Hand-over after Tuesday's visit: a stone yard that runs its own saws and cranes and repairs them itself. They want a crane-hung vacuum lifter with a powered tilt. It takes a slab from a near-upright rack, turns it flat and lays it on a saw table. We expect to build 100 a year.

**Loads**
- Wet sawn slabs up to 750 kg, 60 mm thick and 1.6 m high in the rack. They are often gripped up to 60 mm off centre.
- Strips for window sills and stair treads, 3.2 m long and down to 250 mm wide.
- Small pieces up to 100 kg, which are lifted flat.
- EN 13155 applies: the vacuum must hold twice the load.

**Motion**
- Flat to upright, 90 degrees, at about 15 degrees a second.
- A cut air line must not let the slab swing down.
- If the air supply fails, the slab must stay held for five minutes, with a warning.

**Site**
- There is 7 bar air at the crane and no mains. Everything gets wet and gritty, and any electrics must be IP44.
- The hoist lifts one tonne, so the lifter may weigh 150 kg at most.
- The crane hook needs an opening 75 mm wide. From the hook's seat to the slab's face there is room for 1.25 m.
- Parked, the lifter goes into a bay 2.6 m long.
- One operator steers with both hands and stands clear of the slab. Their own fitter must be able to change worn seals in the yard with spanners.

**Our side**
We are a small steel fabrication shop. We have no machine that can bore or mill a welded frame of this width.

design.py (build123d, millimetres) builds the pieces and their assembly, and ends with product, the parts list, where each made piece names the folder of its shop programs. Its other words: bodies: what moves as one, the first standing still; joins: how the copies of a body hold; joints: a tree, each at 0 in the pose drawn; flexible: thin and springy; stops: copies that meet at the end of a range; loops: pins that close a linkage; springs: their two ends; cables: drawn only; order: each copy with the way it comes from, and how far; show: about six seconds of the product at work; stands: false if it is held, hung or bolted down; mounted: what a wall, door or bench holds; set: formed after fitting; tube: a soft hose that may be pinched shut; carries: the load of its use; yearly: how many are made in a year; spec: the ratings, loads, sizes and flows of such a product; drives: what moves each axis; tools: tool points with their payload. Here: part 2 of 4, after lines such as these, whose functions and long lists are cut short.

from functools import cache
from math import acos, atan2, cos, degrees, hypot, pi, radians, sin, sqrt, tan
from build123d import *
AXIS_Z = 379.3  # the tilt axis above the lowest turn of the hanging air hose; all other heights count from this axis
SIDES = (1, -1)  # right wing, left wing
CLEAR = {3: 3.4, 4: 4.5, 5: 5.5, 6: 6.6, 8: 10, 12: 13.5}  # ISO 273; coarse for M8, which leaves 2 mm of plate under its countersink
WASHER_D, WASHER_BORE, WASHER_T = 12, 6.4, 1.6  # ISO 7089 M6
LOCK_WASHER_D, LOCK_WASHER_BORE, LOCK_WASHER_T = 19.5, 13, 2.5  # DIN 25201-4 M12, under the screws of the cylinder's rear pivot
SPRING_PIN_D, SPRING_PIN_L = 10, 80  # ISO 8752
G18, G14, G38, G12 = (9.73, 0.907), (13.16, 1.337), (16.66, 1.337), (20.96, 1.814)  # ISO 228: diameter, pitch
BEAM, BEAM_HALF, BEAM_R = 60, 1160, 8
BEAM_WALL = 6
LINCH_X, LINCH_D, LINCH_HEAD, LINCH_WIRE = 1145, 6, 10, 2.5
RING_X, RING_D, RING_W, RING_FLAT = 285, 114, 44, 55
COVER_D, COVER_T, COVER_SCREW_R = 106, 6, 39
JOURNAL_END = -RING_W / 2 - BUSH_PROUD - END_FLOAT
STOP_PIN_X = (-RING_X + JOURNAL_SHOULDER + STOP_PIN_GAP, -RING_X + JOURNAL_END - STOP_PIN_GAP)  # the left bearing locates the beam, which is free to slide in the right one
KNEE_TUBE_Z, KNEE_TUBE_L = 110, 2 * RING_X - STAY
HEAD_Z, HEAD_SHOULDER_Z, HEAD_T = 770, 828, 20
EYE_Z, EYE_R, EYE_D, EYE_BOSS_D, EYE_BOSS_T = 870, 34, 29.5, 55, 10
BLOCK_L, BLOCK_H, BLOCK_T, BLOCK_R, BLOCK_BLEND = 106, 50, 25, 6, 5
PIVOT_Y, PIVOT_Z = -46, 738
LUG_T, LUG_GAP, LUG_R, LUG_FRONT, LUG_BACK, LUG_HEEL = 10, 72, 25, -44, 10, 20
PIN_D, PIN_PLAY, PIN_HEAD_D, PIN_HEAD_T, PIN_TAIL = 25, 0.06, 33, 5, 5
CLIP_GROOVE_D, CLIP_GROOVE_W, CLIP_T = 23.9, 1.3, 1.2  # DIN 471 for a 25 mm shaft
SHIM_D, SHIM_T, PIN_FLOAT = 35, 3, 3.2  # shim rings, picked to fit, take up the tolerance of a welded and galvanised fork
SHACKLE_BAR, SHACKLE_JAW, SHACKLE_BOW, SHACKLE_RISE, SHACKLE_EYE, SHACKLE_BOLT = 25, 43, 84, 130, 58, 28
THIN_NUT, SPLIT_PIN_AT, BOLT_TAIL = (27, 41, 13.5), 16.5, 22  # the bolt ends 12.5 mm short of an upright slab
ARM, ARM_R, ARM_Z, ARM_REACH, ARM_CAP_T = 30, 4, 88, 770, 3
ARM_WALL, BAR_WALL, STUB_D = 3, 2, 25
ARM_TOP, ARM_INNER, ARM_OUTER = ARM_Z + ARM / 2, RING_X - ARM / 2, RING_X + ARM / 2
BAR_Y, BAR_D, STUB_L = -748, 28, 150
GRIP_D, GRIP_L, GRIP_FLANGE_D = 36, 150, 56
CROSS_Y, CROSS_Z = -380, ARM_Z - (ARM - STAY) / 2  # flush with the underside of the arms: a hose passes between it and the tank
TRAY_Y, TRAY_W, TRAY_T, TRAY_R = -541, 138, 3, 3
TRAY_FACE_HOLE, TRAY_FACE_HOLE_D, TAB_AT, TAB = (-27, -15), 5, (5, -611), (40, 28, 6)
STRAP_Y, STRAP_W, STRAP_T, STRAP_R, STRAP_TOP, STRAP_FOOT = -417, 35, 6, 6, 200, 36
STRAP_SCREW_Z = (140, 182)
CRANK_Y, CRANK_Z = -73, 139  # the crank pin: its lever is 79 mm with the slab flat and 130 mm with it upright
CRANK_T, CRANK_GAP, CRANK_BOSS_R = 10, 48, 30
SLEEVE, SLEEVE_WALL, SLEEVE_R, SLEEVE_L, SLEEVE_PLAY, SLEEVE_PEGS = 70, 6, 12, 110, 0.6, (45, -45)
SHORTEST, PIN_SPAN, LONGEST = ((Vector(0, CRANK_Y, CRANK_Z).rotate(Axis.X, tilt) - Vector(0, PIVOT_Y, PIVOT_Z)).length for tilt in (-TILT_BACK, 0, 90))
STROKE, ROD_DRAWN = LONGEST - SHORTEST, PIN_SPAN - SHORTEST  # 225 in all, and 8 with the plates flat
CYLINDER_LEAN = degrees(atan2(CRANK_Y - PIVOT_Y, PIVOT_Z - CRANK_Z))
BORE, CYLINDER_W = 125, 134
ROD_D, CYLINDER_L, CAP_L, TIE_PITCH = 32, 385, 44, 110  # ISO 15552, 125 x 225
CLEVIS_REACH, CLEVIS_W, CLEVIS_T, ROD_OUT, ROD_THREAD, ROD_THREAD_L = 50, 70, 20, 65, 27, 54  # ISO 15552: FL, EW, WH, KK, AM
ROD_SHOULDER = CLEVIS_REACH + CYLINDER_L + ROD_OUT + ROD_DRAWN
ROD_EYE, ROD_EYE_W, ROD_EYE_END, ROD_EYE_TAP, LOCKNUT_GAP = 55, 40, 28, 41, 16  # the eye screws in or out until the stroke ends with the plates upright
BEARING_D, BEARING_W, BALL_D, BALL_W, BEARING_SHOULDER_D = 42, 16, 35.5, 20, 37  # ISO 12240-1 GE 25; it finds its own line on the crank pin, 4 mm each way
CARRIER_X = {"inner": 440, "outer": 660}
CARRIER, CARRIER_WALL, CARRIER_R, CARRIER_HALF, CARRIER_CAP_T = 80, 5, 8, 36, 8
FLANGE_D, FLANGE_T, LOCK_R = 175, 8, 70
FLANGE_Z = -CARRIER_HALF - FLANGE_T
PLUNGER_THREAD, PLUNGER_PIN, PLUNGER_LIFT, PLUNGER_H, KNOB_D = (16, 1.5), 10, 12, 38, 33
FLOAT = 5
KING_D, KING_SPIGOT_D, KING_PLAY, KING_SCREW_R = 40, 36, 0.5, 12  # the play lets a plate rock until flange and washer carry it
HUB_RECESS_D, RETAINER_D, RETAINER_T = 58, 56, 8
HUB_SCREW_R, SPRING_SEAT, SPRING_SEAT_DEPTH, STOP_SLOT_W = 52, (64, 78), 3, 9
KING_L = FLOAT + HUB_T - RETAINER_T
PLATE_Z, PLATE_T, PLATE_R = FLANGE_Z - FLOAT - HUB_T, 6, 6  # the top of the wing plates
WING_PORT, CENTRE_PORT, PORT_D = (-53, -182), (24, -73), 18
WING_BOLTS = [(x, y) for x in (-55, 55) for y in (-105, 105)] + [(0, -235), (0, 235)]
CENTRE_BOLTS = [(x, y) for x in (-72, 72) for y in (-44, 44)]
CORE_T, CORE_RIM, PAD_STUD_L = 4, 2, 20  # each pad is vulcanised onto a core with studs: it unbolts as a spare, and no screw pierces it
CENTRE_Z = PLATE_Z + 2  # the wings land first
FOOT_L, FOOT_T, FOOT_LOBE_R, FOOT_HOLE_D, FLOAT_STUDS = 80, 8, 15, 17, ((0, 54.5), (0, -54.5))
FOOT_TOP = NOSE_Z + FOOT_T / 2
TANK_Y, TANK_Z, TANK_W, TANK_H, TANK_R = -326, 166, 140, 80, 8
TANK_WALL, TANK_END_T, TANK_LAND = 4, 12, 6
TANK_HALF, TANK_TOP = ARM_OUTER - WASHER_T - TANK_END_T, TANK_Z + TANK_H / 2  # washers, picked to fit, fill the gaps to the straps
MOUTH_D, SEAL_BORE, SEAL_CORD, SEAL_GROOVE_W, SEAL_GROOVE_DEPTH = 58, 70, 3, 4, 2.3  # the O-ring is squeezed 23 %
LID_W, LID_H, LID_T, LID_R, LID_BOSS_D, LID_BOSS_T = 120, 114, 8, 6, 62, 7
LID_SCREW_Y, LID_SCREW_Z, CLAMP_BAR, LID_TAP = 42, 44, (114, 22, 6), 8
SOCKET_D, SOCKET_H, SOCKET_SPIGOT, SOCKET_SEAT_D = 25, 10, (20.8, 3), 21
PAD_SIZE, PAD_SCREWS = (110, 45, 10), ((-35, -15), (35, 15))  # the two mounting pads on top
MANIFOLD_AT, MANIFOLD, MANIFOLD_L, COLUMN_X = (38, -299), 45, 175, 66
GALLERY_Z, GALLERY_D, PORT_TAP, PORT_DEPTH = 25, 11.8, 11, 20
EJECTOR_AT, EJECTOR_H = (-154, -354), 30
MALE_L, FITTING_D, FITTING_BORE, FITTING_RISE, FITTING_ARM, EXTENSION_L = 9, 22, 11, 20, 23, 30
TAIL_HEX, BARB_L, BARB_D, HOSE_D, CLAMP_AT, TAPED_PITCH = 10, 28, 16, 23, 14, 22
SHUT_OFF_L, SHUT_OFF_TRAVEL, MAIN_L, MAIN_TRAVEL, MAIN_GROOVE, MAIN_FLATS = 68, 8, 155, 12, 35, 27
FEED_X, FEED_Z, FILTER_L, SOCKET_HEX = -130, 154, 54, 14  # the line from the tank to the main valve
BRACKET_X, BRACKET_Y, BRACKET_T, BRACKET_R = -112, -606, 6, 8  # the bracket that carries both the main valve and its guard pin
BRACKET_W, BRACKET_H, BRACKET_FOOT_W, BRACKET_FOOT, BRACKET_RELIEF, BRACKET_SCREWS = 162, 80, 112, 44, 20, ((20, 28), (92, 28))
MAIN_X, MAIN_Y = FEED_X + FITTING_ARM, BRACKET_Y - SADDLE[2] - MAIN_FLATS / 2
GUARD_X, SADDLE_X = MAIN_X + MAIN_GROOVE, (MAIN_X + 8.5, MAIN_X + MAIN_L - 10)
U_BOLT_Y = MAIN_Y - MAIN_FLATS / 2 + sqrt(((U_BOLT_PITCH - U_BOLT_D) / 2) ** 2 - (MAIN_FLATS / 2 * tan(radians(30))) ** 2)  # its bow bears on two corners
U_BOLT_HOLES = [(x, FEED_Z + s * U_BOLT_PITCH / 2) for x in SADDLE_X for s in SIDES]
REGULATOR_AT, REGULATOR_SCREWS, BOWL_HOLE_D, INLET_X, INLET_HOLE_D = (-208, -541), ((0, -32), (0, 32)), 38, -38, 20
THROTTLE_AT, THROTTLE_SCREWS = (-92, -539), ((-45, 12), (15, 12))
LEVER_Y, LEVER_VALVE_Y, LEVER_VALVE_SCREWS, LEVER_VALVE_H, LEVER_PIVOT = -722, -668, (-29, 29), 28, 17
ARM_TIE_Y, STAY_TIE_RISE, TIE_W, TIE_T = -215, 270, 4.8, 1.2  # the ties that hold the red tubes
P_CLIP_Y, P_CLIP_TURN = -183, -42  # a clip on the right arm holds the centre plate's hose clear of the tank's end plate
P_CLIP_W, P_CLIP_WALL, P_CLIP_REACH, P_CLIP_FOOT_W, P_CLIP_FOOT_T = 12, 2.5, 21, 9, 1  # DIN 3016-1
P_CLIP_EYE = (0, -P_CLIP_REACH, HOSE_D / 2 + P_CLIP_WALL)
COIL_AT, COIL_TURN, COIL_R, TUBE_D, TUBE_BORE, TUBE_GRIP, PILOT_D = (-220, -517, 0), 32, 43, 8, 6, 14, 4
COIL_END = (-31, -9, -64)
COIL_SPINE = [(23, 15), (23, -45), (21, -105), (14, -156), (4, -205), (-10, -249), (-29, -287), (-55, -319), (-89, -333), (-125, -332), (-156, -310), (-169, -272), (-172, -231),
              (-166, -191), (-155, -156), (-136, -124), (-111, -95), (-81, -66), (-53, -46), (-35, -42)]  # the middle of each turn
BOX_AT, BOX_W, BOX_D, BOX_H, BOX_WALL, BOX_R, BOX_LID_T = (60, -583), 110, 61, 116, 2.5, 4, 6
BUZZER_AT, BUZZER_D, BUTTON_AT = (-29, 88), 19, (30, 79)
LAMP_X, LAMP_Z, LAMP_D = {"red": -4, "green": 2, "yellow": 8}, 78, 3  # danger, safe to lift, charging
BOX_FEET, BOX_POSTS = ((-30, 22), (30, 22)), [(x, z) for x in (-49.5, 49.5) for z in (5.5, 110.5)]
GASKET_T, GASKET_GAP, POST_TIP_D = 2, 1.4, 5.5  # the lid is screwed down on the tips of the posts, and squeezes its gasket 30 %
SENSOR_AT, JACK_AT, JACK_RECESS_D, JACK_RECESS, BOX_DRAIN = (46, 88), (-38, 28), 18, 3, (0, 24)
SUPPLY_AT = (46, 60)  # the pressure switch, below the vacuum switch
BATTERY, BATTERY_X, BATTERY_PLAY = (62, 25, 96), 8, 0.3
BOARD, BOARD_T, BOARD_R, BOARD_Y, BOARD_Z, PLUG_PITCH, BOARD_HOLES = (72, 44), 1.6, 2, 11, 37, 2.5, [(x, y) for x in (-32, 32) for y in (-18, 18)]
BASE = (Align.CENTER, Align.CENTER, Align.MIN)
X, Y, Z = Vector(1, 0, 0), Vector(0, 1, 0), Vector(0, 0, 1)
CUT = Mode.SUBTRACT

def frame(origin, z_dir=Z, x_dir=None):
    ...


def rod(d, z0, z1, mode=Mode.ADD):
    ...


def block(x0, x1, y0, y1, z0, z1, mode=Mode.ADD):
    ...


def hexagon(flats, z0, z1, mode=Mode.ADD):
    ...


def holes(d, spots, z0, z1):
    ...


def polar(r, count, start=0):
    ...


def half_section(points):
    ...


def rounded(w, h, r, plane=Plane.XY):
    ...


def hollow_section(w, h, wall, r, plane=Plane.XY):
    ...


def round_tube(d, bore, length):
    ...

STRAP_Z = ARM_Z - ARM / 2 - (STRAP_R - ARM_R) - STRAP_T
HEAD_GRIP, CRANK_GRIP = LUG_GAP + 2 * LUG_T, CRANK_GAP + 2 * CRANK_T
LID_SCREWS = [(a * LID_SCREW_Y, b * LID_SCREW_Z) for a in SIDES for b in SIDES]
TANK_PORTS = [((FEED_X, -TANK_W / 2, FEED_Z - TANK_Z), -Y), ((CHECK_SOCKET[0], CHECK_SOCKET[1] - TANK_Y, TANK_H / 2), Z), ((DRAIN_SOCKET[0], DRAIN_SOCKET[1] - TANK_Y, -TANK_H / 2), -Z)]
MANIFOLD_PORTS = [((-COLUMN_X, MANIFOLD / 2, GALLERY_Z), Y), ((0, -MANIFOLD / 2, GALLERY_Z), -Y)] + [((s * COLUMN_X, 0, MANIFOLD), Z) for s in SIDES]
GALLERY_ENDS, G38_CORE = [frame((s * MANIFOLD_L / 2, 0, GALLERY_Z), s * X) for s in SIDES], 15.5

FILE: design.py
@cache
def make_lid_seal():
    with BuildPart() as part:
        Torus((SEAL_BORE + SEAL_CORD) / 2, SEAL_CORD / 2)
    return part.part


def tied_tubes(size, count):
    """The centres of the air tubes that lie against a square bar."""
    return [(size / 2 + TUBE_D / 2, TUBE_D * (k + 0.5) - size / 2) for k in range(count)]


@cache
def make_cable_tie(size, count):
    c = size / 2 - TUBE_D / 2
    with BuildPart() as part:
        with BuildSketch(mode=Mode.PRIVATE) as centres:
            Polygon((c, c), (-c, c), (-c, -c), *tied_tubes(size, count), align=None)
        extrude(offset(centres.sketch, TUBE_D / 2 + TIE_T, mode=Mode.PRIVATE), TIE_W / 2, both=True)
        extrude(offset(centres.sketch, TUBE_D / 2, mode=Mode.PRIVATE), TIE_W / 2, both=True, mode=CUT)
        block(0, 7, -size / 2 - 5, -size / 2 - TIE_T / 2, -3.5, 3.5)  # the head
    return part.part


@cache
def make_circlip():
    with BuildPart() as part:
        rod(32, 0, CLIP_T)  # as wide all round as at its lugs
        rod(CLIP_GROOVE_D, 0, CLIP_T, CUT)
        block(0, 17, -0.7, 0.7, 0, CLIP_T, CUT)
        holes(2, [(14.1, 2.7), (14.1, -2.7)], 0, CLIP_T)
    return part.part


@cache
def make_pin_shim():
    return round_tube(SHIM_D, PIN_D + 0.1, SHIM_T)  # the whole pack as one ring


@cache
def make_eye_bearing():
    with BuildPart() as part:
        Sphere(BALL_D / 2)
        rod(BEARING_D, -BALL_W / 2, BALL_W / 2, Mode.INTERSECT)
        rod(BEARING_D + 0.03, -BEARING_W / 2, BEARING_W / 2)  # ball and outer ring as one
        rod(PIN_D, -BALL_W, BALL_W, CUT)
    return part.part


@cache
def make_float_spring():
    return round_tube(SPRING_SEAT[1] - 2, SPRING_SEAT[0] + 2, FLOAT + SPRING_SEAT_DEPTH)


@cache
def make_box_insert():
    with BuildPart() as part:
        rod(5, -6, 0)
        rod(4, -6, 0, CUT)
    return part.part


@cache
def make_grease_nipple():
    with BuildPart() as part:
        rod(6, -5.5, 0)
        hexagon(7, 0, 3)
        revolve(half_section([(0, 3), (2, 3), (2, 5.5), (3.25, 7.5), (2, 10), (0, 10)]), Axis.Z)
    return part.part


@cache
def make_shackle():
    leg, bow = (SHACKLE_JAW + SHACKLE_BAR) / 2, (SHACKLE_BOW + SHACKLE_BAR) / 2
    with BuildPart() as part:
        with BuildLine(Plane.YZ) as path:
            Spline((leg, 15), (bow, SHACKLE_RISE), tangents=((0, 1), (0, 1)))
            ThreePointArc((bow, SHACKLE_RISE), (0, SHACKLE_RISE + bow), (-bow, SHACKLE_RISE))
            Spline((-bow, SHACKLE_RISE), (-leg, 15), tangents=((0, -1), (0, -1)))
        with BuildSketch(Plane.XY.offset(15)):
            with Locations((0, leg)):
                Circle(SHACKLE_BAR / 2 - 0.5)
        sweep(path=path.line)
        for s in SIDES:
            with Locations(frame((0, s * leg, 0), Y)):
                add(make_shackle_eye())
        with Locations(frame((0, 0, 0), Y)):
            rod(SHACKLE_BOLT + 0.4, -2 * leg, 2 * leg, CUT)
    return part.part


def make_shackle_eye():
    with BuildPart() as part:
        Cylinder(SHACKLE_EYE / 2, SHACKLE_BAR)
        fillet(part.edges().filter_by(GeomType.CIRCLE), 7)
    return part.part


SHACKLE_W = SHACKLE_JAW + 2 * SHACKLE_BAR


@cache
def make_shackle_bolt():
    with BuildPart() as part:
        revolve(half_section([(0, 0), (22, 0), (22, 3), (19, 9), (11, 13), (0, 13)]), Axis.Z)
        rod(SHACKLE_BOLT, -SHACKLE_W + 2, 0)
        rod(THIN_NUT[0], -SHACKLE_W - BOLT_TAIL, 0)
        with Locations(frame((0, 0, -SHACKLE_W - SPLIT_PIN_AT), Y)):
            rod(5, -15, 15, CUT)
    return part.part


@cache
def make_split_pin():
    with BuildPart() as part:
        rod(4.9, -28, 1)
        with Locations(frame((0, 0, 4.5), Y)):
            Torus(3.6, 1.4)
        with Locations(*[frame((0, 0, -27.5), (s, 0, -1), Y) for s in SIDES]):
            block(-2, 2, -1, 1, 0, 11)  # the legs, spread after fitting
    return part.part


@cache
def make_linch_pin():
    """A tube linch pin: its spring bail passes under the beam and snaps over the tip."""
    head, tip, under, r = 6, -BEAM - 1.5, -BEAM / 2 - 2.5, LINCH_WIRE / 2
    with BuildPart() as part:
        rod(LINCH_D, tip - 8, 0)
        rod(LINCH_HEAD, 0, head + 4)
        for s in SIDES:
            with BuildLine(Plane.YZ.offset(s * (LINCH_HEAD / 2 - r))) as bail:
                FilletPolyline((0, head), (0, head + 14), (under, head + 14), (under, tip), (r, tip), radius=5)
            sweep(Plane(bail.line @ 0, z_dir=bail.line % 0).location * Face(Wire.make_circle(r)), bail.line)
    return part.part


@cache
def make_beam_plug():
    inside, corner_r = BEAM - 2 * BEAM_WALL, 3
    with BuildPart() as part:
        extrude(rounded(BEAM, BEAM, BEAM_R), 4)
        chamfer(part.faces().sort_by(Axis.Z)[-1].edges(), 2)
        extrude(hollow_section(inside - 4, inside - 4, 2, corner_r), -10)
        for z in (-3, -6.5, -10):  # ribs, 1 mm wider when free, that fold back in the tube
            extrude(hollow_section(inside + 0.06, inside + 0.06, 2.5, corner_r, Plane.XY.offset(z)), 1.2)
    return part.part


@cache
def make_grip():
    r, f, b = GRIP_D / 2, GRIP_FLANGE_D / 2, STUB_D / 2 - 0.5
    with BuildPart() as part:
        revolve(half_section([(b, 0), (f - 1, 0), (f, 1), (f, 5), (r + 2, 7), (r - 1, 12), (r, 50), (r, 90), (r - 1, GRIP_L - 14), (r + 1, GRIP_L - 9),
                              (r + 1, GRIP_L - 3), (r - 2, GRIP_L), (r - 5, GRIP_L), (r - 6, GRIP_L - 1), (0, GRIP_L - 1), (0, GRIP_L - 6), (b, GRIP_L - 6)]), Axis.Z)
    return part.part


@cache
def make_plunger_body():
    with BuildPart() as part:
        rod(PLUNGER_THREAD[0], -FLANGE_T, 0)
        hexagon(19, 0, 25)
        rod(14, 25, PLUNGER_H)
        rod(PLUNGER_PIN + 0.1, -FLANGE_T, 20, CUT)
        rod(6.1, 20, PLUNGER_H, CUT)
    return part.part


@cache
def make_plunger_knob():
    r, tip, k, h = PLUNGER_PIN / 2, -FLANGE_T - PLUNGER_LIFT, KNOB_D / 2, PLUNGER_H
    with BuildPart() as part:
        revolve(half_section([(0, tip), (r - 0.5, tip), (r, tip + 0.5), (r, 20 - PLUNGER_LIFT), (3, 20 - PLUNGER_LIFT), (3, h), (9, h), (9.5, h + 15),
                              (k - 1, h + 17), (k, h + 18), (k, h + 22), (k - 3, h + 24), (0, h + 25)]), Axis.Z)
    return part.part


# ================================================================ bought: the tilt cylinder, with its origin on the rear pivot
CYLINDER_TOP, CYLINDER_FOOT = -CLEVIS_REACH, -CLEVIS_REACH - CYLINDER_L
CAP_PANEL, TIE_TAP, PIVOT_SEAT = CYLINDER_W - 2, 22, 10
CYLINDER_PORTS = [frame((-CAP_PANEL / 2, 0, z), -X, -Z) for z in (CYLINDER_TOP - CAP_L / 2, CYLINDER_FOOT + CAP_L / 2)]
TIE_SCREWS = [(a * TIE_PITCH / 2, b * TIE_PITCH / 2) for a in SIDES for b in SIDES]


def lobed_square(panel, post, z):
    """A square whose corners are round posts about the tie screws."""
    with BuildSketch(Plane.XY.offset(z)) as sketch:
        Rectangle(panel, TIE_PITCH)
        Rectangle(TIE_PITCH, panel)
        with Locations(*TIE_SCREWS):
            Circle((post - TIE_PITCH) / 2)
    return sketch.sketch


@cache
def make_cylinder():
    top, foot, rib = CYLINDER_TOP - CAP_L, CYLINDER_FOOT + CAP_L, 28
    with BuildPart() as part:
        with BuildSketch(Plane.XY.offset(foot)):
            RectangleRounded(CYLINDER_W - 1, CYLINDER_W - 1, 12)
            with PolarLocations(CYLINDER_W / 2, 4):
                Rectangle(4, CYLINDER_W - 2 * rib, mode=CUT)  # the panels between the corner ribs
        extrude(amount=top - foot)
        for z in (top, CYLINDER_FOOT):
            extrude(lobed_square(CAP_PANEL, CYLINDER_W, z), CAP_L)
        rod(60, CYLINDER_FOOT - 40, CYLINDER_FOOT)
        rod(BORE, foot, top, CUT)
        rod(44, foot - 32, top + 32, CUT)  # the cushion chambers
        rod(ROD_D + 0.1, CYLINDER_FOOT - 40, foot, CUT)
        with Locations(*CYLINDER_PORTS):
            rod(G12[0], -14, 0, CUT)  # G1/2
            rod(12, -CAP_PANEL / 2, 0, CUT)
        holes(12, TIE_SCREWS, CYLINDER_TOP - TIE_TAP, CYLINDER_TOP)
        holes(16, TIE_SCREWS, CYLINDER_FOOT, CYLINDER_FOOT + 5)
    return part.part


@cache
def make_piston_rod():
    top = CYLINDER_TOP - CAP_L - ROD_DRAWN
    under = CYLINDER_FOOT + CAP_L + STROKE - ROD_DRAWN
    with BuildPart() as part:
        rod(BORE - 0.1, under, top)
        for z in (under + 8, top - 15):
            with BuildSketch(Plane.XY.offset(z)):  # the grooves behind the lips of the piston seals
                Circle(BORE / 2)
                Circle(BORE / 2 - 4, mode=CUT)
            extrude(amount=7, mode=CUT)
        rod(42, under - 28, top + 28)  # the cushion sleeves
        rod(ROD_D, -ROD_SHOULDER, under)
        rod(ROD_THREAD, -ROD_SHOULDER - ROD_THREAD_L, -ROD_SHOULDER)  # M27 x 2
        for s in SIDES:
            with Locations((0, s * 15.5, 6 - ROD_SHOULDER)):
                Box(ROD_D, 4, 12, mode=CUT)
    return part.part


@cache
def make_rear_pivot():
    with BuildPart() as part:
        extrude(lobed_square(CYLINDER_W, CYLINDER_W + 4, CYLINDER_TOP), CLEVIS_T)
        with BuildSketch(Plane.YZ):
            Circle(LUG_R)
            Polygon((-34, CYLINDER_TOP + 5), (34, CYLINDER_TOP + 5), (LUG_R - 0.5, 4), (0.5 - LUG_R, 4), align=None)
        extrude(amount=CLEVIS_W / 2, both=True)
        with Locations(frame((0, 0, 0), X)):
            rod(PIN_D + 0.02, -CLEVIS_W, CLEVIS_W, CUT)
        holes(CLEAR[12], TIE_SCREWS, CYLINDER_TOP, 0)
        holes(20, TIE_SCREWS, CYLINDER_TOP + PIVOT_SEAT, CYLINDER_TOP + CLEVIS_T)
    return part.part


def push_in(length):
    """The collet of a push-in fitting for 8 mm tube, up from the current place."""
    rod(13, 0, length)
    rod(6, 0, length, CUT)


HOLDING_INLET, HOLDING_TAP, HOLDING_PILOT = frame((34, 0, 16), X), frame((22, -14, 16), -Y), frame((0, -20, 32), -Y)


@cache
def make_holding_valve():
    with BuildPart() as part:
        rod(G12[0], -11, 0)
        hexagon(24, 0, 6)
        rod(26, 6, 38)
        hexagon(22, 38, 42)
        rod(10, 42, 45)  # the setting screw of the exhaust throttle, which lies between the cylinder and the tap
        hexagon(4, 41, 45, CUT)
        with Locations(HOLDING_INLET * Pos(0, 0, -34)):
            push_in(34)
        with Locations(HOLDING_TAP, HOLDING_PILOT):
            rod(9, -10, 0)
            rod(PILOT_D - 1.5, -14, 0, CUT)
        rod(10, -11, 20, CUT)
    return part.part


# ================================================================ bought: fittings and valves, each with its male thread along -Z
SIDE_PORT, RUN_PORT = frame((FITTING_ARM, 0, FITTING_RISE), X, Z), Pos(0, 0, FITTING_RISE + FITTING_ARM)


def female(z):
    rod(G38[0], z - PORT_TAP, z, CUT)


@cache
def make_extension():
    with BuildPart() as part:
        rod(G38[0], -MALE_L, 0)
        hexagon(23, 0, EXTENSION_L)
        rod(FITTING_BORE, -MALE_L, EXTENSION_L, CUT)
        female(EXTENSION_L)
    return part.part


@cache
def make_elbow():
    with BuildPart() as part:
        with BuildLine(Plane.XZ) as path:
            FilletPolyline((0, 2), (0, FITTING_RISE), (FITTING_ARM - 2, FITTING_RISE), radius=10)
        with BuildSketch(Plane.XY.offset(2)):
            Circle(FITTING_D / 2 - 1.5)
            Circle(FITTING_BORE / 2, mode=CUT)
        sweep(path=path.line)
        rod(G38[0], -MALE_L, 0)
        hexagon(20, 0, 5)
        rod(FITTING_BORE, -MALE_L, 5, CUT)
        with Locations(SIDE_PORT):
            rod(FITTING_D, -PORT_TAP + 0.5, 0)
            rod(G38[0], -MALE_L - 1, 0, CUT)
            rod(FITTING_BORE, -PORT_TAP, 0, CUT)
    return part.part


@cache
def make_tee():
    with BuildPart() as part:
        rod(G38[0], -MALE_L, 0)
        hexagon(20, 0, 5)
        rod(FITTING_D - 2.5, 5, FITTING_RISE + FITTING_ARM)
        with Locations(SIDE_PORT):
            rod(FITTING_D - 4, -FITTING_ARM, 0)
        with Locations(SIDE_PORT, RUN_PORT):
            rod(FITTING_D, -PORT_TAP + 0.5, 0)
            rod(G38[0], -MALE_L - 1, 0, CUT)
            rod(FITTING_BORE - 1, -FITTING_ARM, 0, CUT)
        rod(FITTING_BORE, -MALE_L, FITTING_RISE + FITTING_ARM, CUT)
    return part.part


def barbed_end(z):
    r = BARB_D / 2
    barbs = [p for k in range(4) for p in ((r, z + 4 + 6 * k), (r - 0.8, z + 10 + 6 * k))]
    return half_section([(0, z), (r - 0.8, z), (r - 0.8, z + 4), *barbs, (0, z + BARB_L)])


@cache
def make_hose_tail():
    with BuildPart() as part:
        rod(G38[0], -MALE_L, 0)
        hexagon(20, 0, TAIL_HEX)
        revolve(barbed_end(TAIL_HEX), Axis.Z)
        rod(FITTING_BORE, -MALE_L, TAIL_HEX + BARB_L, CUT)
    return part.part


@cache
def make_hose_socket():
    with BuildPart() as part:
        hexagon(22, 0, SOCKET_HEX)
        revolve(barbed_end(SOCKET_HEX), Axis.Z)
        rod(FITTING_BORE, 0, SOCKET_HEX + BARB_L, CUT)
        female(PORT_TAP)
    return part.part


@cache
def make_hose_clamp():
    with BuildPart() as part:
        rod(HOSE_D + 1.8, -4.5, 4.5)
        with Locations(frame((HOSE_D / 2 + 3.6, 0, 0), Y)):
            rod(7.5, -7, 7)
            hexagon(7, 7, 11)
        rod(HOSE_D, -4.5, 4.5, CUT)
    return part.part


@cache
def make_p_clip():
    """Its origin lies under the screw, and the hose runs along X."""
    with BuildPart() as part:
        block(-P_CLIP_FOOT_W / 2, P_CLIP_FOOT_W / 2, -P_CLIP_REACH, 0, 0, P_CLIP_FOOT_T)
        rod(P_CLIP_FOOT_W, 0, P_CLIP_FOOT_T)
        rod(CLEAR[4], 0, P_CLIP_FOOT_T, CUT)
        with Locations(frame(P_CLIP_EYE, X)):
            rod(HOSE_D + 2 * P_CLIP_WALL, -P_CLIP_W / 2, P_CLIP_W / 2)  # band and rubber lining as one
            rod(HOSE_D, -P_CLIP_W / 2, P_CLIP_W / 2, CUT)
    return part.part


@cache
def make_hose_tape():
    with BuildPart() as part:
        with BuildSketch():
            SlotCenterToCenter(TAPED_PITCH, HOSE_D + 2)
            SlotCenterToCenter(TAPED_PITCH, HOSE_D, mode=CUT)
        extrude(amount=17, both=True)
    return part.part


def valve_stem(length, hex_l, stem_d, ports):
    """The body of a sleeve valve: two blind bores, each with a cross hole."""
    with BuildPart() as part:
        rod(G38[0], -MALE_L, 0)
        rod(stem_d, 0, length)
        hexagon(stem_d + 3, 0, hex_l[0])
        hexagon(stem_d + 3, length - hex_l[1], length)
        rod(FITTING_BORE, -MALE_L, ports[0] + 3.5, CUT)
        rod(FITTING_BORE, ports[1] - 3.5, length, CUT)
        female(length)
        with Locations(*[frame((0, 0, z), X) for z in ports]):
            rod(6, -stem_d, stem_d, CUT)
    return part.part


@cache
def make_shut_off_body():
    return valve_stem(SHUT_OFF_L, (8, 8), 20, (22, 32))


@cache
def make_shut_off_sleeve():
    b, r, a, e = 10.05, 16, 8, SHUT_OFF_L - 8 - SHUT_OFF_TRAVEL
    with BuildPart() as part:
        revolve(half_section([(b, a), (r, a), (r + 1, a + 1), (r + 1, a + 5), (r, a + 6), (r, e - 6), (r + 1, e - 5), (r + 1, e - 1), (r, e),
                              (b, e), (b, 35), (b + 3, 35), (b + 3, 19), (b, 19)]), Axis.Z)
    return part.part


@cache
def make_main_valve_body():
    with BuildPart() as part:
        add(valve_stem(MAIN_L, (17, 20), MAIN_FLATS - 3, (60, 72)))
        block(-3, 3, 10, 13, 82, MAIN_L - 20, CUT)  # the vent that the sleeve opens to the plates
    return part.part


@cache
def make_main_valve_sleeve():
    b, r, a, e, g = 12.05, 24, 17, MAIN_L - 20 - MAIN_TRAVEL, MAIN_GROOVE
    with BuildPart() as part:
        revolve(half_section([(b, a), (r - 2, a), (r + 1, a + 3), (r + 1, g - 7), (r, g - 5.5), (r - 6, g - 5.5), (r - 6, g + 5.5), (r, g + 5.5), (r + 1, g + 7), (r + 1, g + 13),
                              (r - 1, g + 15), (r - 1, e - 18), (r + 5, e - 12), (r + 5, e - 4), (r + 1, e), (b, e), (b, 76), (b + 6, 76), (b + 6, 56), (b, 56)]), Axis.Z)
    return part.part


@cache
def make_vacuum_filter():
    """The head stays in the line: to change the element, the bowl is unscrewed by hand, and comes down between the tray and the cross tube."""
    with BuildPart() as part:
        rod(G38[0], -MALE_L, 0)
        hexagon(23, 0, FILTER_L)
        with Locations(frame((0, 0, FILTER_L / 2), X)):
            rod(44, -16, 18)
            rod(40, 18, 62)  # head and bowl as one
            rod(34, 0, 58, CUT)
        rod(FITTING_BORE, -MALE_L, FILTER_L, CUT)
        female(FILTER_L)
    return part.part


@cache
def make_check_valve():
    with BuildPart() as part:
        rod(G38[0], -MALE_L, 0)
        hexagon(24, 0, 34)
        hexagon(20, 34, 52)
        rod(FITTING_BORE, -MALE_L, 52, CUT)
        female(52)
    return part.part


@cache
def make_tube_elbow():
    with BuildPart() as part:
        rod(G38[0], -MALE_L, 0)
        hexagon(19, 0, 5)
        rod(15, 5, 22)
        with Locations(frame((0, 0, 14), X)):
            push_in(22)
        rod(8, -MALE_L, 18, CUT)
    return part.part


@cache
def make_air_plug():
    with BuildPart() as part:
        rod(12, -TUBE_GRIP, 0)
        hexagon(14, -2, 6)
        rod(10, 6, 24)
        rod(TUBE_BORE, 0, 24, CUT)
        rod(TUBE_D - 0.04, -TUBE_GRIP, 0, CUT)
    return part.part


COIL_PLANE = Plane(origin=COIL_AT, x_dir=X.rotate(Axis.Z, COIL_TURN), z_dir=-Y.rotate(Axis.Z, COIL_TURN))


@cache
def coil_path():
    spine, side = [COIL_PLANE.from_local_coords(p) for p in COIL_SPINE], COIL_PLANE.z_dir
    start, end = Vector(REGULATOR_AT[0] + INLET_X, REGULATOR_AT[1], ARM_TOP - 40 + TUBE_GRIP), COIL_PLANE.from_local_coords(COIL_END)
    marks = [(start, -Z), (start - Z * (TUBE_GRIP + 1), -Z)]
    for k, (a, b) in enumerate(zip(spine, spine[1:])):
        first, second = (b - spine[max(k - 1, 0)]).normalized(), (spine[min(k + 2, len(spine) - 1)] - a).normalized()
        for t in (0, 0.25, 0.5, 0.75) if k else (-0.25, 0, 0.25, 0.5, 0.75):
            out, c, s = side.cross(first + (second - first) * t).normalized(), cos(2 * pi * t), sin(2 * pi * t)
            marks.append((a + (b - a) * t + (out * c + side * s) * COIL_R, ((side * c - out * s) * 2 * pi * COIL_R + b - a).normalized()))
    marks = marks[:-1] + [(end - Z * (TUBE_GRIP + 1), Z), (end, Z)]
    return Wire([Edge.make_bezier(a, a + u * 0.39 * (b - a).length, b - v * 0.39 * (b - a).length, b) for (a, u), (b, v) in zip(marks, marks[1:])])


@cache
def make_coiled_hose():
    path = coil_path()
    outside, inside = (Solid.sweep(Face(Wire.make_circle(d / 2, Plane(path @ 0, z_dir=-Z))), path).faces() for d in (TUBE_D, TUBE_BORE))
    ends = [Face(a.outer_wire(), [b.outer_wire()]) for a, b in zip(outside.filter_by(GeomType.PLANE), inside.filter_by(GeomType.PLANE))]
    with BuildPart() as part:
        add(Solid(Shell([*ends, *(outside + inside).filter_by(GeomType.PLANE, reverse=True)])), clean=False)
    return part.part


@cache
def make_drain_tap():
    with BuildPart() as part:
        rod(G38[0], -MALE_L, 0)
        hexagon(19, 0, 8)
        rod(12, 8, 22)
        rod(18, 22, 28)
    return part.part


@cache
def make_gallery_plug():
    with BuildPart() as part:
        rod(G14[0], -8, 0)
        rod(17, 0, 3)
        hexagon(6, -3, 3, CUT)
    return part.part


@cache
def make_gauge_adapter():
    with BuildPart() as part:
        rod(G38[0], -MALE_L, 0)
        hexagon(19, 0, 7)
        rod(G14[0], -4, 7, CUT)  # G1/4
        rod(6, -MALE_L, 0, CUT)
    return part.part


GAUGE_D, GAUGE_RISE = 70, 48
DIAL = frame((0, -10, GAUGE_RISE), -Y)


@cache
def make_gauge():
    with BuildPart() as part:
        rod(G14[0], -9, 0)
        block(-7, 7, -7, 7, 0, 15)
        with Locations(DIAL):
            rod(GAUGE_D, -22, 6)
            rod(GAUGE_D - 3, 0, 6, CUT)
        rod(4, -9, 14, CUT)
    return part.part


@cache
def make_gauge_dial():
    r = GAUGE_D / 2 - 1.5
    with BuildPart() as part:
        revolve(half_section([(0, 0), (r, 0), (r, 6), (r + 1.5, 6), (r + 1.5, 8), (r - 2, 8), (r - 2, 2), (0, 2)]), Axis.Z)
        with Locations((0, 0, 2)):
            with PolarLocations(r - 7, 11, -45, 297):
                Box(6, 0.8, 0.8, mode=CUT)
    return part.part


@cache
def make_gauge_needle():
    with BuildPart() as part:
        rod(6, 0, 3)
        with BuildSketch(Plane.XY.offset(1.5)):
            Polygon((-8, -1.5), (24, -0.4), (24, 0.4), (-8, 1.5), align=None)
        extrude(amount=1)
    return part.part


@cache
def make_ejector():
    with BuildPart() as part:
        block(-55, 55, -22, 22, 0, EJECTOR_H)
        with Locations(frame((-55, 0, 15), -X)):
            rod(22, 0, 45)  # the silencer
        with Locations((22, -4, EJECTOR_H), frame((5, 22, 15), Y)):
            push_in(14)
        with Locations(frame((0, 0, 15), -X)):
            rod(9, -35, 100, CUT)
        holes(6, [(22, -4)], 15, EJECTOR_H)
        with Locations(frame((5, 0, 15), Y)):
            rod(6, 0, 22, CUT)
        holes(CLEAR[5], PAD_SCREWS, 0, EJECTOR_H)
    return part.part


REGULATOR_PORT_Z = 20


@cache
def make_regulator():
    with BuildPart() as part:
        block(-12, 12, -40, 40, 0, 3)
        block(-20, 20, -20, 20, 0, 36)
        rod(28, 36, 58)  # the setting knob
        rod(34, -48, 0)  # the bowl of the water trap
        with Locations(frame((0, 20, 26), Y)):
            rod(22, 0, 6)
        with Locations(frame((0, 0, REGULATOR_PORT_Z), X)):
            rod(16, INLET_X, 36)
        with Locations((INLET_X, 0, 0)):
            rod(17, -40, REGULATOR_PORT_Z + 10)  # the G1/4 quick coupler
            rod(TUBE_BORE, -40, REGULATOR_PORT_Z, CUT)
            rod(TUBE_D - 0.04, -40, TUBE_GRIP - 40, CUT)
        with Locations((29, 0, REGULATOR_PORT_Z), *[frame((29, 0, REGULATOR_PORT_Z), s * Y) for s in SIDES]):
            push_in(22)
        holes(CLEAR[5], REGULATOR_SCREWS, 0, 3)
    return part.part


THROTTLE_PORTS = [frame((x, s * 20, -34), s * Y) for s in (-1, 1) for x in (-48, -30)]


@cache
def make_throttle_block():
    with BuildPart() as part:
        block(-56, 22, -20, 20, -41, 0)
        with Locations(*THROTTLE_PORTS):
            push_in(12)
        with Locations(*[frame((22, s * 10, -32), X) for s in SIDES]):
            hexagon(11, 0, 4)
            rod(7, 4, 11)  # the setting screws
        holes(5, THROTTLE_SCREWS, -12, 0)
    return part.part


LEVER_PORTS = (-17, 0, 17)

@cache
def make_lever_valve():
    with BuildPart() as part:
        block(-15, 15, -38, 38, 0, LEVER_VALVE_H)
        with Locations(*[frame((15, y, 14), X) for y in LEVER_PORTS]):
            push_in(14)
        with Locations(*[frame((-15, y, 14), -X) for y in (-12, 12)]):
            hexagon(12, 0, 4)
            rod(10, 4, 14)  # the exhaust silencers
        holes(CLEAR[4], [(0, y) for y in LEVER_VALVE_SCREWS], 0, LEVER_VALVE_H)
    return part.part


@cache
def make_lever_head():
    with BuildPart() as part:
        extrude(rounded(32, 32, 3), 32)
        block(-5.1, 5.1, -11, 11, 7, 32, CUT)
        with Locations(frame((0, 0, LEVER_PIVOT), X)):
            rod(6.1, -14, 14, CUT)
    return part.part


@cache
def make_lever():
    with BuildPart() as part:
        revolve(half_section([(0, -3), (4.5, -3), (4.5, 19), (11, 20), (9, 25), (5, 29), (5, 34), (7, 78), (5.5, 82), (0, 83)]), Axis.Z)
        with Locations(frame((0, 0, 0), X)):
            rod(6, -13.9, 13.9)
    return part.part


# ================================================================ bought: the alarm's parts
@cache
def make_battery():
    with BuildPart() as part:
        Box(*BATTERY, align=BASE)
    return part.part


@cache
def make_buzzer():
    with BuildPart() as part:
        rod(BUZZER_D + 3, 0, 3)
        rod(BUZZER_D, -14, 0)
        rod(5, 1, 3, CUT)
        with Locations((-3, 0), (3, 0)):
            rod(1.2, -17, -14)
    return part.part


CONTACT_Y = 3  # the pins of the switch's two contacts


@cache
def make_vacuum_switch(contacts=2):
    with BuildPart() as part:
        rod(G18[0], -9, 0)
        hexagon(17, 0, 14)
        rod(3, -9, 6, CUT)
        with GridLocations(6, 2 * CONTACT_Y, 2, contacts):
            rod(1.2, 14, 17)
    return part.part


@cache
def make_sensor_fitting():
    with BuildPart() as part:
        hexagon(14, 0, 9)
        push_in(18)
        rod(G18[0], 0, 8, CUT)
    return part.part


@cache
def make_test_button():
    with BuildPart() as part:
        block(-3, 3, -0.3, 0.3, -19, -14)
        rod(9.5, -14, -BOX_WALL)
        rod(7, -BOX_WALL, 3)
        rod(4, 3, 8)
    return part.part


@cache
def make_socket_cap():
    with BuildPart() as part:
        rod(JACK_RECESS_D + 0.4, 0.3 - JACK_RECESS, 0)
        rod(JACK_RECESS_D + 4, 0, 2)
        block(-3, 3, 0, JACK_RECESS_D, 0, 2)  # the tab that lifts it
        rod(11, -JACK_RECESS, 0, CUT)
    return part.part


@cache
def make_charge_socket():
    with BuildPart() as part:
        rod(6.5, -13, -8)
        rod(8, -8, 0)
        rod(10, 0, 2)
        rod(5.6, -7, 2, CUT)
    return part.part


@cache
def make_lamp():
    with BuildPart() as part:
        block(-1.5, 1.5, -0.25, 0.25, -4, 0)
        revolve(half_section([(0, 0), (1.9, 0), (1.9, 1), (LAMP_D / 2, 1), (LAMP_D / 2, 3.7), (1.1, 4.7), (0, 5.2)]), Axis.Z)
    return part.part


# ================================================================ where each copy goes, in the order of assembly
# Screws in metal that have no lock nut, and the plungers, go in with thread locker, and pipe threads with sealant
places, bodies, joins, order = {}, {"shackle": []}, [], []


def at(x, y, z):
    return Vector(x, y, z + AXIS_Z)


def spot(x, y, z, z_dir=Z, x_dir=None):
    return frame(at(x, y, z), z_dir, x_dir)


def axis_of(place):
    return Plane(place).z_dir


def point_on(place, x=0, y=0, z=0):
    return (place * Pos(x, y, z)).position


def register(body, name, place):
    places.setdefault(name, []).append(place)
    bodies.setdefault(body, []).append(f"{name}-{len(places[name])}")
    return bodies[body][-1]


def fit(steps, body, name, *spots, way=None, travel=40, **held):
    """One step: copies come from way (their own +Z if it is left out). held names a join and the copies that it is made to."""
    copies = [register(body, name, place) for place in spots]
    steps.append({"put": copies, "from": way or axis_of(spots[0]), "travel": travel})
    joins.extend([copy, other, kind] for kind, others in held.items() for other in others for copy in copies)
    return copies


def fit_unit(steps, *parts, way=None, travel=40):
    """One step for a bought unit; each part is (body, name, place)."""
    copies = [register(*part) for part in parts]
    steps.append({"put": copies, "from": way or axis_of(parts[0][2]), "travel": travel})
    return copies


def fit_group(name, steps, way, travel, into=order):
    order.append({"group": name, "steps": steps})
    into.append({"put": ["@" + name], "from": way, "travel": travel})


def screw_in(steps, body, name, port, toward=None):
    """Screws a fitting into a port, with its side branch turned toward a direction."""
    place = frame(port.position, axis_of(port), toward) if toward else port
    fit(steps, body, name, place, travel=12)
    return place


def hose_end(steps, body, port):
    """A hose tail in a port; gives the place where the hose begins."""
    return screw_in(steps, body, "Hose tail", port) * Pos(0, 0, TAIL_HEX)


def body_of(hose_end):
    return hose_end if "plate" in hose_end else "frame"


def bolt_pad(steps, body, kind, place, bolts):
    moulding, under = [], place * Pos(0, 0, -CORE_T)
    core = fit(moulding, body, f"{kind} core", under)
    fit(moulding, body, "Pad stud", *[under * Pos(x, y) for x, y in bolts], way=-Z, press=core)
    fit(moulding, body, f"{kind} pad", place, way=-Z, overmould=core)
    fit_group(f"{body} pad", moulding, -Z, 40, steps)
    fit(steps, body, "Pad nut", *[place * Pos(x, y, PLATE_T) for x, y in bolts], travel=12)


def fit_plunger(steps, body, name, place, travel=25):
    locks[name] = (body, place, fit_unit(steps, (body, "Plunger body", place), (name, "Plunger knob", place), travel=travel))


def fit_shut_off(steps, name, colour, port):
    valves[name] = (port, SHUT_OFF_TRAVEL, fit_unit(steps, ("frame", f"{colour} valve body", port), (name, f"{colour} valve sleeve", port), travel=12))
    return hose_end(steps, "frame", port * Pos(0, 0, SHUT_OFF_L))


locks, valves, wings, hose_ends = {}, {}, {}, {}

# ---- the frame is MIG-welded in a jig, then galvanised
head = fit(order, "frame", "Head plate", spot(0, HEAD_T / 2, HEAD_Z, -Y))
for s in SIDES:
    fit(order, "frame", "Eye boss", spot(0, s * HEAD_T / 2, EYE_Z, s * Y), weld=head)
    fit(order, "frame", "Head block", spot(0, s * HEAD_T / 2, HEAD_Z + BLOCK_H / 2, s * Y), weld=head)
for x in (LUG_GAP / 2, -LUG_GAP / 2 - LUG_T):
    fit(order, "frame", "Head lug", spot(x, PIVOT_Y, PIVOT_Z, X), way=-Z, weld=head + ["Head block-2"])
stays, rings, arms = [], [], []
for s in SIDES:
    stays += fit(order, "frame", "Stay", spot(s * RING_X, 0, RING_FLAT, Z, s * X), way=s * X, weld=head)
    rings += fit(order, "frame", "Bearing ring", spot(s * RING_X, 0, 0, X, Y), way=-Z, weld=stays[-1:])
fit(order, "frame", "Knee tube", spot(0, 0, KNEE_TUBE_Z), way=Y, weld=stays)
for s, stay in zip(SIDES, stays):
    arms += fit(order, "frame", "Arm", spot(s * RING_X, 0, ARM_Z), way=-Y, weld=[stay])
    fit(order, "frame", "Arm cap", spot(s * RING_X, ARM_CAP_T - ARM_REACH, ARM_Z, -Y), weld=arms[-1:])
    fit(order, "frame", "Grip stub", spot(s * ARM_OUTER, BAR_Y, ARM_Z, s * X), weld=arms[-1:])
    fit(order, "frame", "Tank strap", spot(s * (ARM_OUTER + STRAP_T), STRAP_Y, STRAP_Z, Z, s * Y), way=s * X, weld=arms[-1:])
fit(order, "frame", "Cross tube", spot(0, CROSS_Y, CROSS_Z), weld=arms)
fit(order, "frame", "Handlebar", spot(-ARM_INNER, BAR_Y, ARM_Z, X), way=Z, weld=arms)
fit(order, "frame", "Tray", spot(0, TRAY_Y, ARM_TOP), weld=arms)
fit(order, "frame", "Tray tab", spot(*TAB_AT, ARM_TOP - ARM - TAB[2]), way=-Z, weld=["Tray-1"])

# ---- tilt bearings
for s, ring in zip(SIDES, rings):
    bearing = spot(s * RING_X, 0, 0, -s * X, Y)
    fit(order, "frame", "Bush", bearing, travel=55, glue=[ring])
    fit(order, "frame", "Grease nipple", spot(s * RING_X, -RING_D / 2, 0, -Y))
    fit(order, "beam", "Journal", bearing, travel=60)
    cover = bearing * frame((0, 0, JOURNAL_END), -Z)
    fit(order, "beam", "Cover flange", cover)
    fit(order, "beam", "Cover screw", *[cover * Pos(x, y, COVER_T) for x, y in polar(COVER_SCREW_R, 4)])

# ---- cylinder
PIVOT = spot(0, PIVOT_Y, PIVOT_Z) * Rot(CYLINDER_LEAN, 0, 0)
ROD_WAY = -axis_of(PIVOT)
steps = []
fit_unit(steps, ("cylinder", "Cylinder", PIVOT), ("rod", "Piston rod", PIVOT))
fit(steps, "cylinder", "Rear pivot", PIVOT)
fit(steps, "cylinder", "Lock washer", *[PIVOT * Pos(x, y, CYLINDER_TOP + PIVOT_SEAT) for x, y in TIE_SCREWS])
fit(steps, "cylinder", "Pivot screw", *[PIVOT * Pos(x, y, CYLINDER_TOP + PIVOT_SEAT + LOCK_WASHER_T) for x, y in TIE_SCREWS])
holding_valves = [screw_in(steps, "cylinder", "Holding valve", PIVOT * port) for port in CYLINDER_PORTS]
fit(steps, "rod", "Rod locknut", PIVOT * Pos(0, 0, -ROD_SHOULDER - LOCKNUT_GAP), way=ROD_WAY)
eye = fit(steps, "rod", "Rod eye", PIVOT * Pos(0, 0, -PIN_SPAN), way=ROD_WAY)
fit(steps, "rod", "Eye bearing", spot(0, CRANK_Y, CRANK_Z, X), press=eye)
fit_group("cylinder", steps, -Y, 150)
fit(order, "frame", "Head pin", spot(HEAD_GRIP / 2, PIVOT_Y, PIVOT_Z, X), travel=105)
fit(order, "frame", "Pin shim", spot(-HEAD_GRIP / 2, PIVOT_Y, PIVOT_Z, -X), travel=12)
fit(order, "frame", "Circlip", spot(-HEAD_GRIP / 2 - PIN_FLOAT, PIVOT_Y, PIVOT_Z, -X), travel=10, snap=["Head pin-1"])

# ---- crank, centre plate and beam
steps = []
sleeve = fit(steps, "beam", "Crank sleeve", spot(0, 0, 0))
cranks = [fit(steps, "beam", "Crank plate", spot(x, 0, 0, X), way=s * X, weld=sleeve)[0] for s, x in zip(SIDES, (CRANK_GAP / 2, -CRANK_GAP / 2 - CRANK_T))]
fit(steps, "beam", "Crank foot", spot(0, 0, FOOT_TOP - FOOT_T), way=-Z, weld=cranks)
centre_springs = fit(steps, "beam", "Centre spring", *[spot(x, y, FOOT_TOP) for x, y in FLOAT_STUDS], travel=60)
fit(steps, "centre plate", "Float stud", *[spot(x, y, CENTRE_Z) for x, y in FLOAT_STUDS], travel=80)
plate_steps, CENTRE = [], spot(0, 0, CENTRE_Z - PLATE_T)  # the plate is piped on the bench, where its elbows have room to turn
fit(plate_steps, "centre plate", "Centre plate", CENTRE)
stub = screw_in(plate_steps, "centre plate", "Extension", spot(*CENTRE_PORT, CENTRE_Z))
heading = X.rotate(Axis.Z, -25)
bend = screw_in(plate_steps, "centre plate", "Elbow", stub * Pos(0, 0, EXTENSION_L), heading)
hose_ends["centre plate"] = hose_end(plate_steps, "centre plate", screw_in(plate_steps, "centre plate", "Elbow", bend * SIDE_PORT, Z.rotate(Axis((0, 0, 0), heading), 25)) * SIDE_PORT)
fit_group("centre plate", plate_steps, -Z, 110, steps)
fit(steps, "centre plate", "Stud screw", *[CENTRE * frame((x, y, 0), -Z) for x, y in FLOAT_STUDS])
bolt_pad(steps, "centre plate", "Centre", CENTRE, CENTRE_BOLTS)
fit_group("crank", steps, -Z, 280)
fit(order, "beam", "Crank pin", spot(CRANK_GRIP / 2, CRANK_Y, CRANK_Z, X), travel=85)
fit(order, "beam", "Pin shim", spot(-CRANK_GRIP / 2, CRANK_Y, CRANK_Z, -X), travel=12)
fit(order, "beam", "Circlip", spot(-CRANK_GRIP / 2 - PIN_FLOAT, CRANK_Y, CRANK_Z, -X), travel=10, snap=["Crank pin-1"])
fit(order, "beam", "Beam", spot(0, 0, 0), way=X, travel=BEAM_HALF + RING_X + 50)
fit(order, "beam", "Spring pin", *[spot(x, 0, 0, -Y) for x in SLEEVE_PEGS], way=Y, travel=SPRING_PIN_L, press=sleeve + ["Beam-1"])
fit(order, "beam", "Spring pin", *[spot(x, 0, 0, -Y) for x in STOP_PIN_X], travel=SPRING_PIN_L, press=["Beam-1"])

# ---- the four carriers with their plates
for s, side in zip(SIDES, ("right", "left")):
    for row, x in CARRIER_X.items():
        name, steps, under = f"{side} {row}", [], spot(s * x, 0, FLANGE_Z)
        carrier, plate = name + " carrier", name + " plate"
        flange = fit(steps, carrier, "Carrier flange", under)
        fit(steps, carrier, "King pin", under, way=-Z, weld=flange)
        tube = fit(steps, carrier, "Carrier tube", spot(s * x, 0, 0), weld=flange)
        fit(steps, carrier, "Carrier cap", spot(s * x, 0, CARRIER_HALF), weld=tube)
        spring = fit(steps, carrier, "Float spring", under * Pos(0, 0, -FLOAT - SPRING_SEAT_DEPTH), way=-Z)
        hub = fit(steps, plate, "Swivel hub", spot(s * x, 0, PLATE_Z, Z, X if s > 0 else Y), way=-Z)
        washer = under * frame((0, 0, -KING_L), -Z)
        retainer = fit(steps, carrier, "Retaining washer", washer)
        fit(steps, carrier, "Hub screw", *[washer * Pos(a, b, RETAINER_T) for a, b in polar(KING_SCREW_R, 3)])
        stop = fit(steps, carrier, "Swivel stop screw", under * Pos(0, LOCK_R, FLANGE_T))
        fit_plunger(steps, carrier, name + " swivel lock", under * Pos(0, -LOCK_R, FLANGE_T))
        sheet = spot(s * x, 0, PLATE_Z - PLATE_T)
        steel = fit(steps, plate, f"{side.title()} wing plate", sheet, way=-Z)
        fit(steps, plate, "Hub screw", *[sheet * frame((a, b, 0), -Z) for a, b in polar(HUB_SCREW_R, 4, 45)])
        bolt_pad(steps, plate, "Wing", sheet, WING_BOLTS)
        stub = screw_in(steps, plate, "Extension", sheet * Pos(s * WING_PORT[0], WING_PORT[1], PLATE_T))
        bend = screw_in(steps, plate, "Elbow", stub * Pos(0, 0, EXTENSION_L), X.rotate(Axis.Z, 110) if s > 0 else -Y)
        hose_ends[plate] = hose_end(steps, plate, screw_in(steps, plate, "Elbow", bend * SIDE_PORT, Z) * SIDE_PORT)
        fit_group(name, steps, s * X, BEAM_HALF - x + 100)
        fit_plunger(order, carrier, name + " slide lock", spot(s * x, 0, CARRIER_HALF + CARRIER_CAP_T))
        wings[name] = dict(s=s, x=x, flange=flange[0], tube=tube[0], hub=hub[0], stop=stop[0], spring=spring[0], retainer=retainer[0], steel=steel[0])
    fit(order, "beam", "Linch pin", spot(s * LINCH_X, -BEAM / 2, 0, -Y), travel=75, snap=["Beam-1"])
    fit(order, "beam", "Beam plug", spot(s * BEAM_HALF, 0, 0, s * X), press=["Beam-1"])

# ---- controls on the tray and the arms
THROTTLE, REGULATOR, LEVER_VALVE = spot(*THROTTLE_AT, ARM_TOP - TRAY_T), spot(*REGULATOR_AT, ARM_TOP), spot(-RING_X, LEVER_VALVE_Y, ARM_TOP)
LEVER = spot(-RING_X, LEVER_Y, ARM_TOP + LEVER_PIVOT)
BRACKET, P_CLIP = spot(BRACKET_X, BRACKET_Y, ARM_TOP), spot(RING_X, P_CLIP_Y, ARM_TOP) * Rot(0, 0, P_CLIP_TURN)
fit(order, "frame", "Valve bracket", BRACKET)
fit(order, "frame", "Washer", *[BRACKET * Pos(x, y, BRACKET_T) for x, y in BRACKET_SCREWS])
fit(order, "frame", "Bracket screw", *[BRACKET * Pos(x, y, BRACKET_T + WASHER_T) for x, y in BRACKET_SCREWS])
fit(order, "frame", "Bracket nut", *[BRACKET * frame((x, y, -TRAY_T), -Z) for x, y in BRACKET_SCREWS], travel=12)
fit(order, "frame", "Throttle block", THROTTLE, way=-Z)
fit(order, "frame", "Tray screw", *[THROTTLE * Pos(x, y, TRAY_T) for x, y in THROTTLE_SCREWS])
fit(order, "frame", "Regulator", REGULATOR, travel=60)
fit(order, "frame", "Regulator screw", *[REGULATOR * Pos(x, y, 3) for x, y in REGULATOR_SCREWS])
fit(order, "frame", "Regulator nut", *[REGULATOR * frame((x, y, -TRAY_T), -Z) for x, y in REGULATOR_SCREWS], travel=12)
fit(order, "frame", "Rivet nut", *[LEVER_VALVE * Pos(0, y) for y in LEVER_VALVE_SCREWS], crimp=arms[1:])
fit(order, "frame", "Rivet nut", P_CLIP, crimp=arms[:1])
fit_unit(order, ("frame", "Lever valve", LEVER_VALVE), ("frame", "Lever head", spot(-RING_X, LEVER_Y, ARM_TOP)), ("tilt lever", "Lever", LEVER))
fit(order, "frame", "Lever valve screw", *[LEVER_VALVE * Pos(0, y, LEVER_VALVE_H) for y in LEVER_VALVE_SCREWS], travel=45)

# ---- the tank is welded tight, piped on the bench and set on the arms
steps, TANK = [], spot(0, TANK_Y, TANK_Z)
tank = fit(steps, "frame", "Tank tube", TANK)
fit(steps, "frame", "Tank end", spot(-TANK_HALF - TANK_END_T, TANK_Y, TANK_Z, X), way=-X, weld=tank)
fit(steps, "frame", "Tank mouth", spot(TANK_HALF, TANK_Y, TANK_Z, X), weld=tank)
for where, way in TANK_PORTS:
    fit(steps, "frame", "Tank socket", TANK * frame(where, way), weld=tank)
feed_port, check_port, drain_port = (place * Pos(0, 0, SOCKET_H) for place in places["Tank socket"])
fit(steps, "frame", "Tank pad", spot(*MANIFOLD_AT, TANK_TOP), spot(*EJECTOR_AT, TANK_TOP), weld=tank)
MOUTH = spot(TANK_HALF + TANK_END_T, TANK_Y, TANK_Z, X)
fit(steps, "frame", "Lid seal", MOUTH * Pos(0, 0, SEAL_GROOVE_DEPTH / 2))
fit(steps, "frame", "Tank lid", MOUTH)
fit(steps, "frame", "Clamp bar", *[MOUTH * Pos(0, s * LID_SCREW_Z, LID_T) for s in SIDES])
fit(steps, "frame", "Lid screw", *[MOUTH * Pos(x, y, LID_T + CLAMP_BAR[2]) for x, y in LID_SCREWS])
screw_in(steps, "frame", "Drain tap", drain_port)
bend = screw_in(steps, "frame", "Elbow", check_port, X.rotate(Axis.Z, 60))
stub = screw_in(steps, "frame", "Extension", bend * SIDE_PORT)
CHECK = screw_in(steps, "frame", "Check valve", screw_in(steps, "frame", "Elbow", stub * Pos(0, 0, EXTENSION_L), -Z) * SIDE_PORT)
SUCTION = screw_in(steps, "frame", "Tube elbow", CHECK * Pos(0, 0, 52), -X)
EJECTOR, BLOCK = (spot(*where, TANK_TOP + PAD_SIZE[2]) for where in (EJECTOR_AT, MANIFOLD_AT))
fit(steps, "frame", "Ejector", EJECTOR)
fit(steps, "frame", "Ejector screw", *[EJECTOR * Pos(x, y, EJECTOR_H) for x, y in PAD_SCREWS])
fit(steps, "frame", "Manifold", BLOCK)
fit(steps, "frame", "Manifold screw", *[BLOCK * Pos(x, y, MANIFOLD) for x, y in PAD_SCREWS], travel=55)
for end in GALLERY_ENDS:
    screw_in(steps, "frame", "Gallery plug", BLOCK * end)
inlet_port, gauge_port, *column_ports = (BLOCK * frame(where, way) for where, way in MANIFOLD_PORTS)
INLET = screw_in(steps, "frame", "Extension", inlet_port)
hose_ends["manifold"] = hose_end(steps, "frame", screw_in(steps, "frame", "Elbow", INLET * Pos(0, 0, EXTENSION_L), -Z) * SIDE_PORT)
for s, side, port in zip(SIDES, ("right", "left"), column_ports):
    tee = screw_in(steps, "frame", "Tee", port, s * X)
    hose_ends[f"{side} inner valve"] = fit_shut_off(steps, f"{side} inner valve", "Green", tee * SIDE_PORT)
    hose_ends[f"{side} outer valve"] = fit_shut_off(steps, f"{side} outer valve", "Red", screw_in(steps, "frame", "Elbow", tee * RUN_PORT, s * X) * SIDE_PORT)
tee = screw_in(steps, "frame", "Tee", gauge_port, Z)
hose_ends["centre valve"] = fit_shut_off(steps, "centre valve", "Blue", screw_in(steps, "frame", "Elbow", tee * RUN_PORT, X) * SIDE_PORT)
GAUGE = screw_in(steps, "frame", "Gauge adapter", tee * SIDE_PORT, X) * Pos(0, 0, 7)
fit_unit(steps, ("frame", "Gauge", GAUGE), ("frame", "Gauge dial", GAUGE * DIAL), ("frame", "Gauge needle", GAUGE * DIAL * Pos(0, 0, 2) * Rot(0, 0, -45)), travel=12)
FILTER = screw_in(steps, "frame", "Vacuum filter", feed_port, -Z)
hose_ends["filter"] = hose_end(steps, "frame", FILTER * Pos(0, 0, FILTER_L))
fit_group("tank", steps, Z, 130)
for s in SIDES:
    fit(order, "frame", "Washer", *[spot(s * ARM_OUTER, STRAP_Y, z, -s * X) for z in STRAP_SCREW_Z], way=-Y, travel=30)
    fit(order, "frame", "Tank screw", *[spot(s * TANK_HALF, STRAP_Y, z, -s * X) for z in STRAP_SCREW_Z])

# ---- the main valve is slid along its saddles until the guard pin drops into its groove, and clamped there; hoses take up the rest
steps, FEED = [], spot(FEED_X, MAIN_Y + FITTING_RISE, FEED_Z, Y)
fit(steps, "frame", "Hose socket", FEED)
hose_ends["feed"] = FEED * Pos(0, 0, SOCKET_HEX)
MAIN = screw_in(steps, "frame", "Elbow", FEED * Rot(180, 0, 0)) * SIDE_PORT * Rot(0, 0, 90)
valves["main valve"] = (MAIN, MAIN_TRAVEL, fit_unit(steps, ("frame", "Main valve body", MAIN), ("main valve", "Main valve sleeve", MAIN), travel=12))
tee = screw_in(steps, "frame", "Tee", MAIN * Pos(0, 0, MAIN_L), Y)
SENSE = screw_in(steps, "frame", "Tube elbow", tee * SIDE_PORT, -Z)
stub = screw_in(steps, "frame", "Extension", tee * RUN_PORT)
hose_ends["main valve"] = hose_end(steps, "frame", screw_in(steps, "frame", "Elbow", stub * Pos(0, 0, EXTENSION_L), Y.rotate(Axis.X, 20)) * SIDE_PORT)
fit(order, "frame", "Valve saddle", *[spot(x, BRACKET_Y, FEED_Z, -Y, Z) for x in SADDLE_X])
fit_group("main valve", steps, -Y, 80)
fit(order, "frame", "U-bolt", *[spot(x, U_BOLT_Y, FEED_Z, Y, Z) for x in SADDLE_X], way=-Y, travel=80)
fit(order, "frame", "Bracket nut", *[spot(x, BRACKET_Y + BRACKET_T, z, Y) for x, z in U_BOLT_HOLES], travel=12)
fit_plunger(order, "frame", "release guard", spot(GUARD_X, BRACKET_Y + BRACKET_T, FEED_Z, Y))

# ---- the alarm
steps, BOX = [], spot(*BOX_AT, ARM_TOP)
PCB, BACK = BOX * frame((0, BOARD_Y, BOARD_Z), Y), BOX * frame((0, BOX_D + GASKET_GAP, 0), Y)
BUZZER, BUTTON = (BOX * frame((x, 0, z), -Y) for x, z in (BUZZER_AT, BUTTON_AT))
LAMPS = {colour: BOX * frame((x, BOX_WALL + 1, LAMP_Z), -Y) for colour, x in LAMP_X.items()}
SENSOR, JACK = BOX * frame((BOX_WALL - BOX_W / 2, *SENSOR_AT), X), BACK * Pos(JACK_AT[0], -JACK_AT[1], BOX_LID_T - JACK_RECESS)
CELLS, SENSOR_PORT = BOX * Pos(BATTERY_X, BOX_D - BATTERY[1] / 2 - BATTERY_PLAY / 2, BOX_WALL), BOX * frame((-BOX_W / 2, *SENSOR_AT), -X)
SUPPLY, SUPPLY_PORT = BOX * frame((BOX_WALL - BOX_W / 2, *SUPPLY_AT), X), BOX * frame((-BOX_W / 2, *SUPPLY_AT), -X)
box = fit(steps, "frame", "Alarm box", BOX)
fit(steps, "frame", "Box insert", *[BOX * frame((x, y, 0), -Z) for x, y in BOX_FEET], press=box)  # knurled, and melted in with a hot tip
fit(steps, "frame", "Alarm board", PCB, travel=60)
fit(steps, "frame", "Board screw", *[PCB * Pos(x, y, BOARD_T) for x, y in BOARD_HOLES], travel=60)
fit(steps, "frame", "Buzzer", BUZZER, snap=box)  # its sprung barbs and its gasket are left off
fit(steps, "frame", "Test button", BUTTON, way=Y, travel=70)
fit(steps, "frame", "Button nut", BUTTON, travel=12)
for colour, lamp in LAMPS.items():
    fit(steps, "frame", f"{colour.title()} lamp", lamp, way=Y, travel=70, glue=box)
fit(steps, "frame", "Vacuum switch", SENSOR, travel=12)
fit(steps, "frame", "Pressure switch", SUPPLY, travel=12)
fit(steps, "frame", "Sensor fitting", SENSOR_PORT, SUPPLY_PORT)
fit(steps, "frame", "Battery", CELLS, way=Y)
lid_steps = []
lid = fit(lid_steps, "frame", "Alarm lid", BACK)
fit(lid_steps, "frame", "Lid gasket", BACK * Pos(0, 0, -GASKET_T), way=-Y, glue=lid)
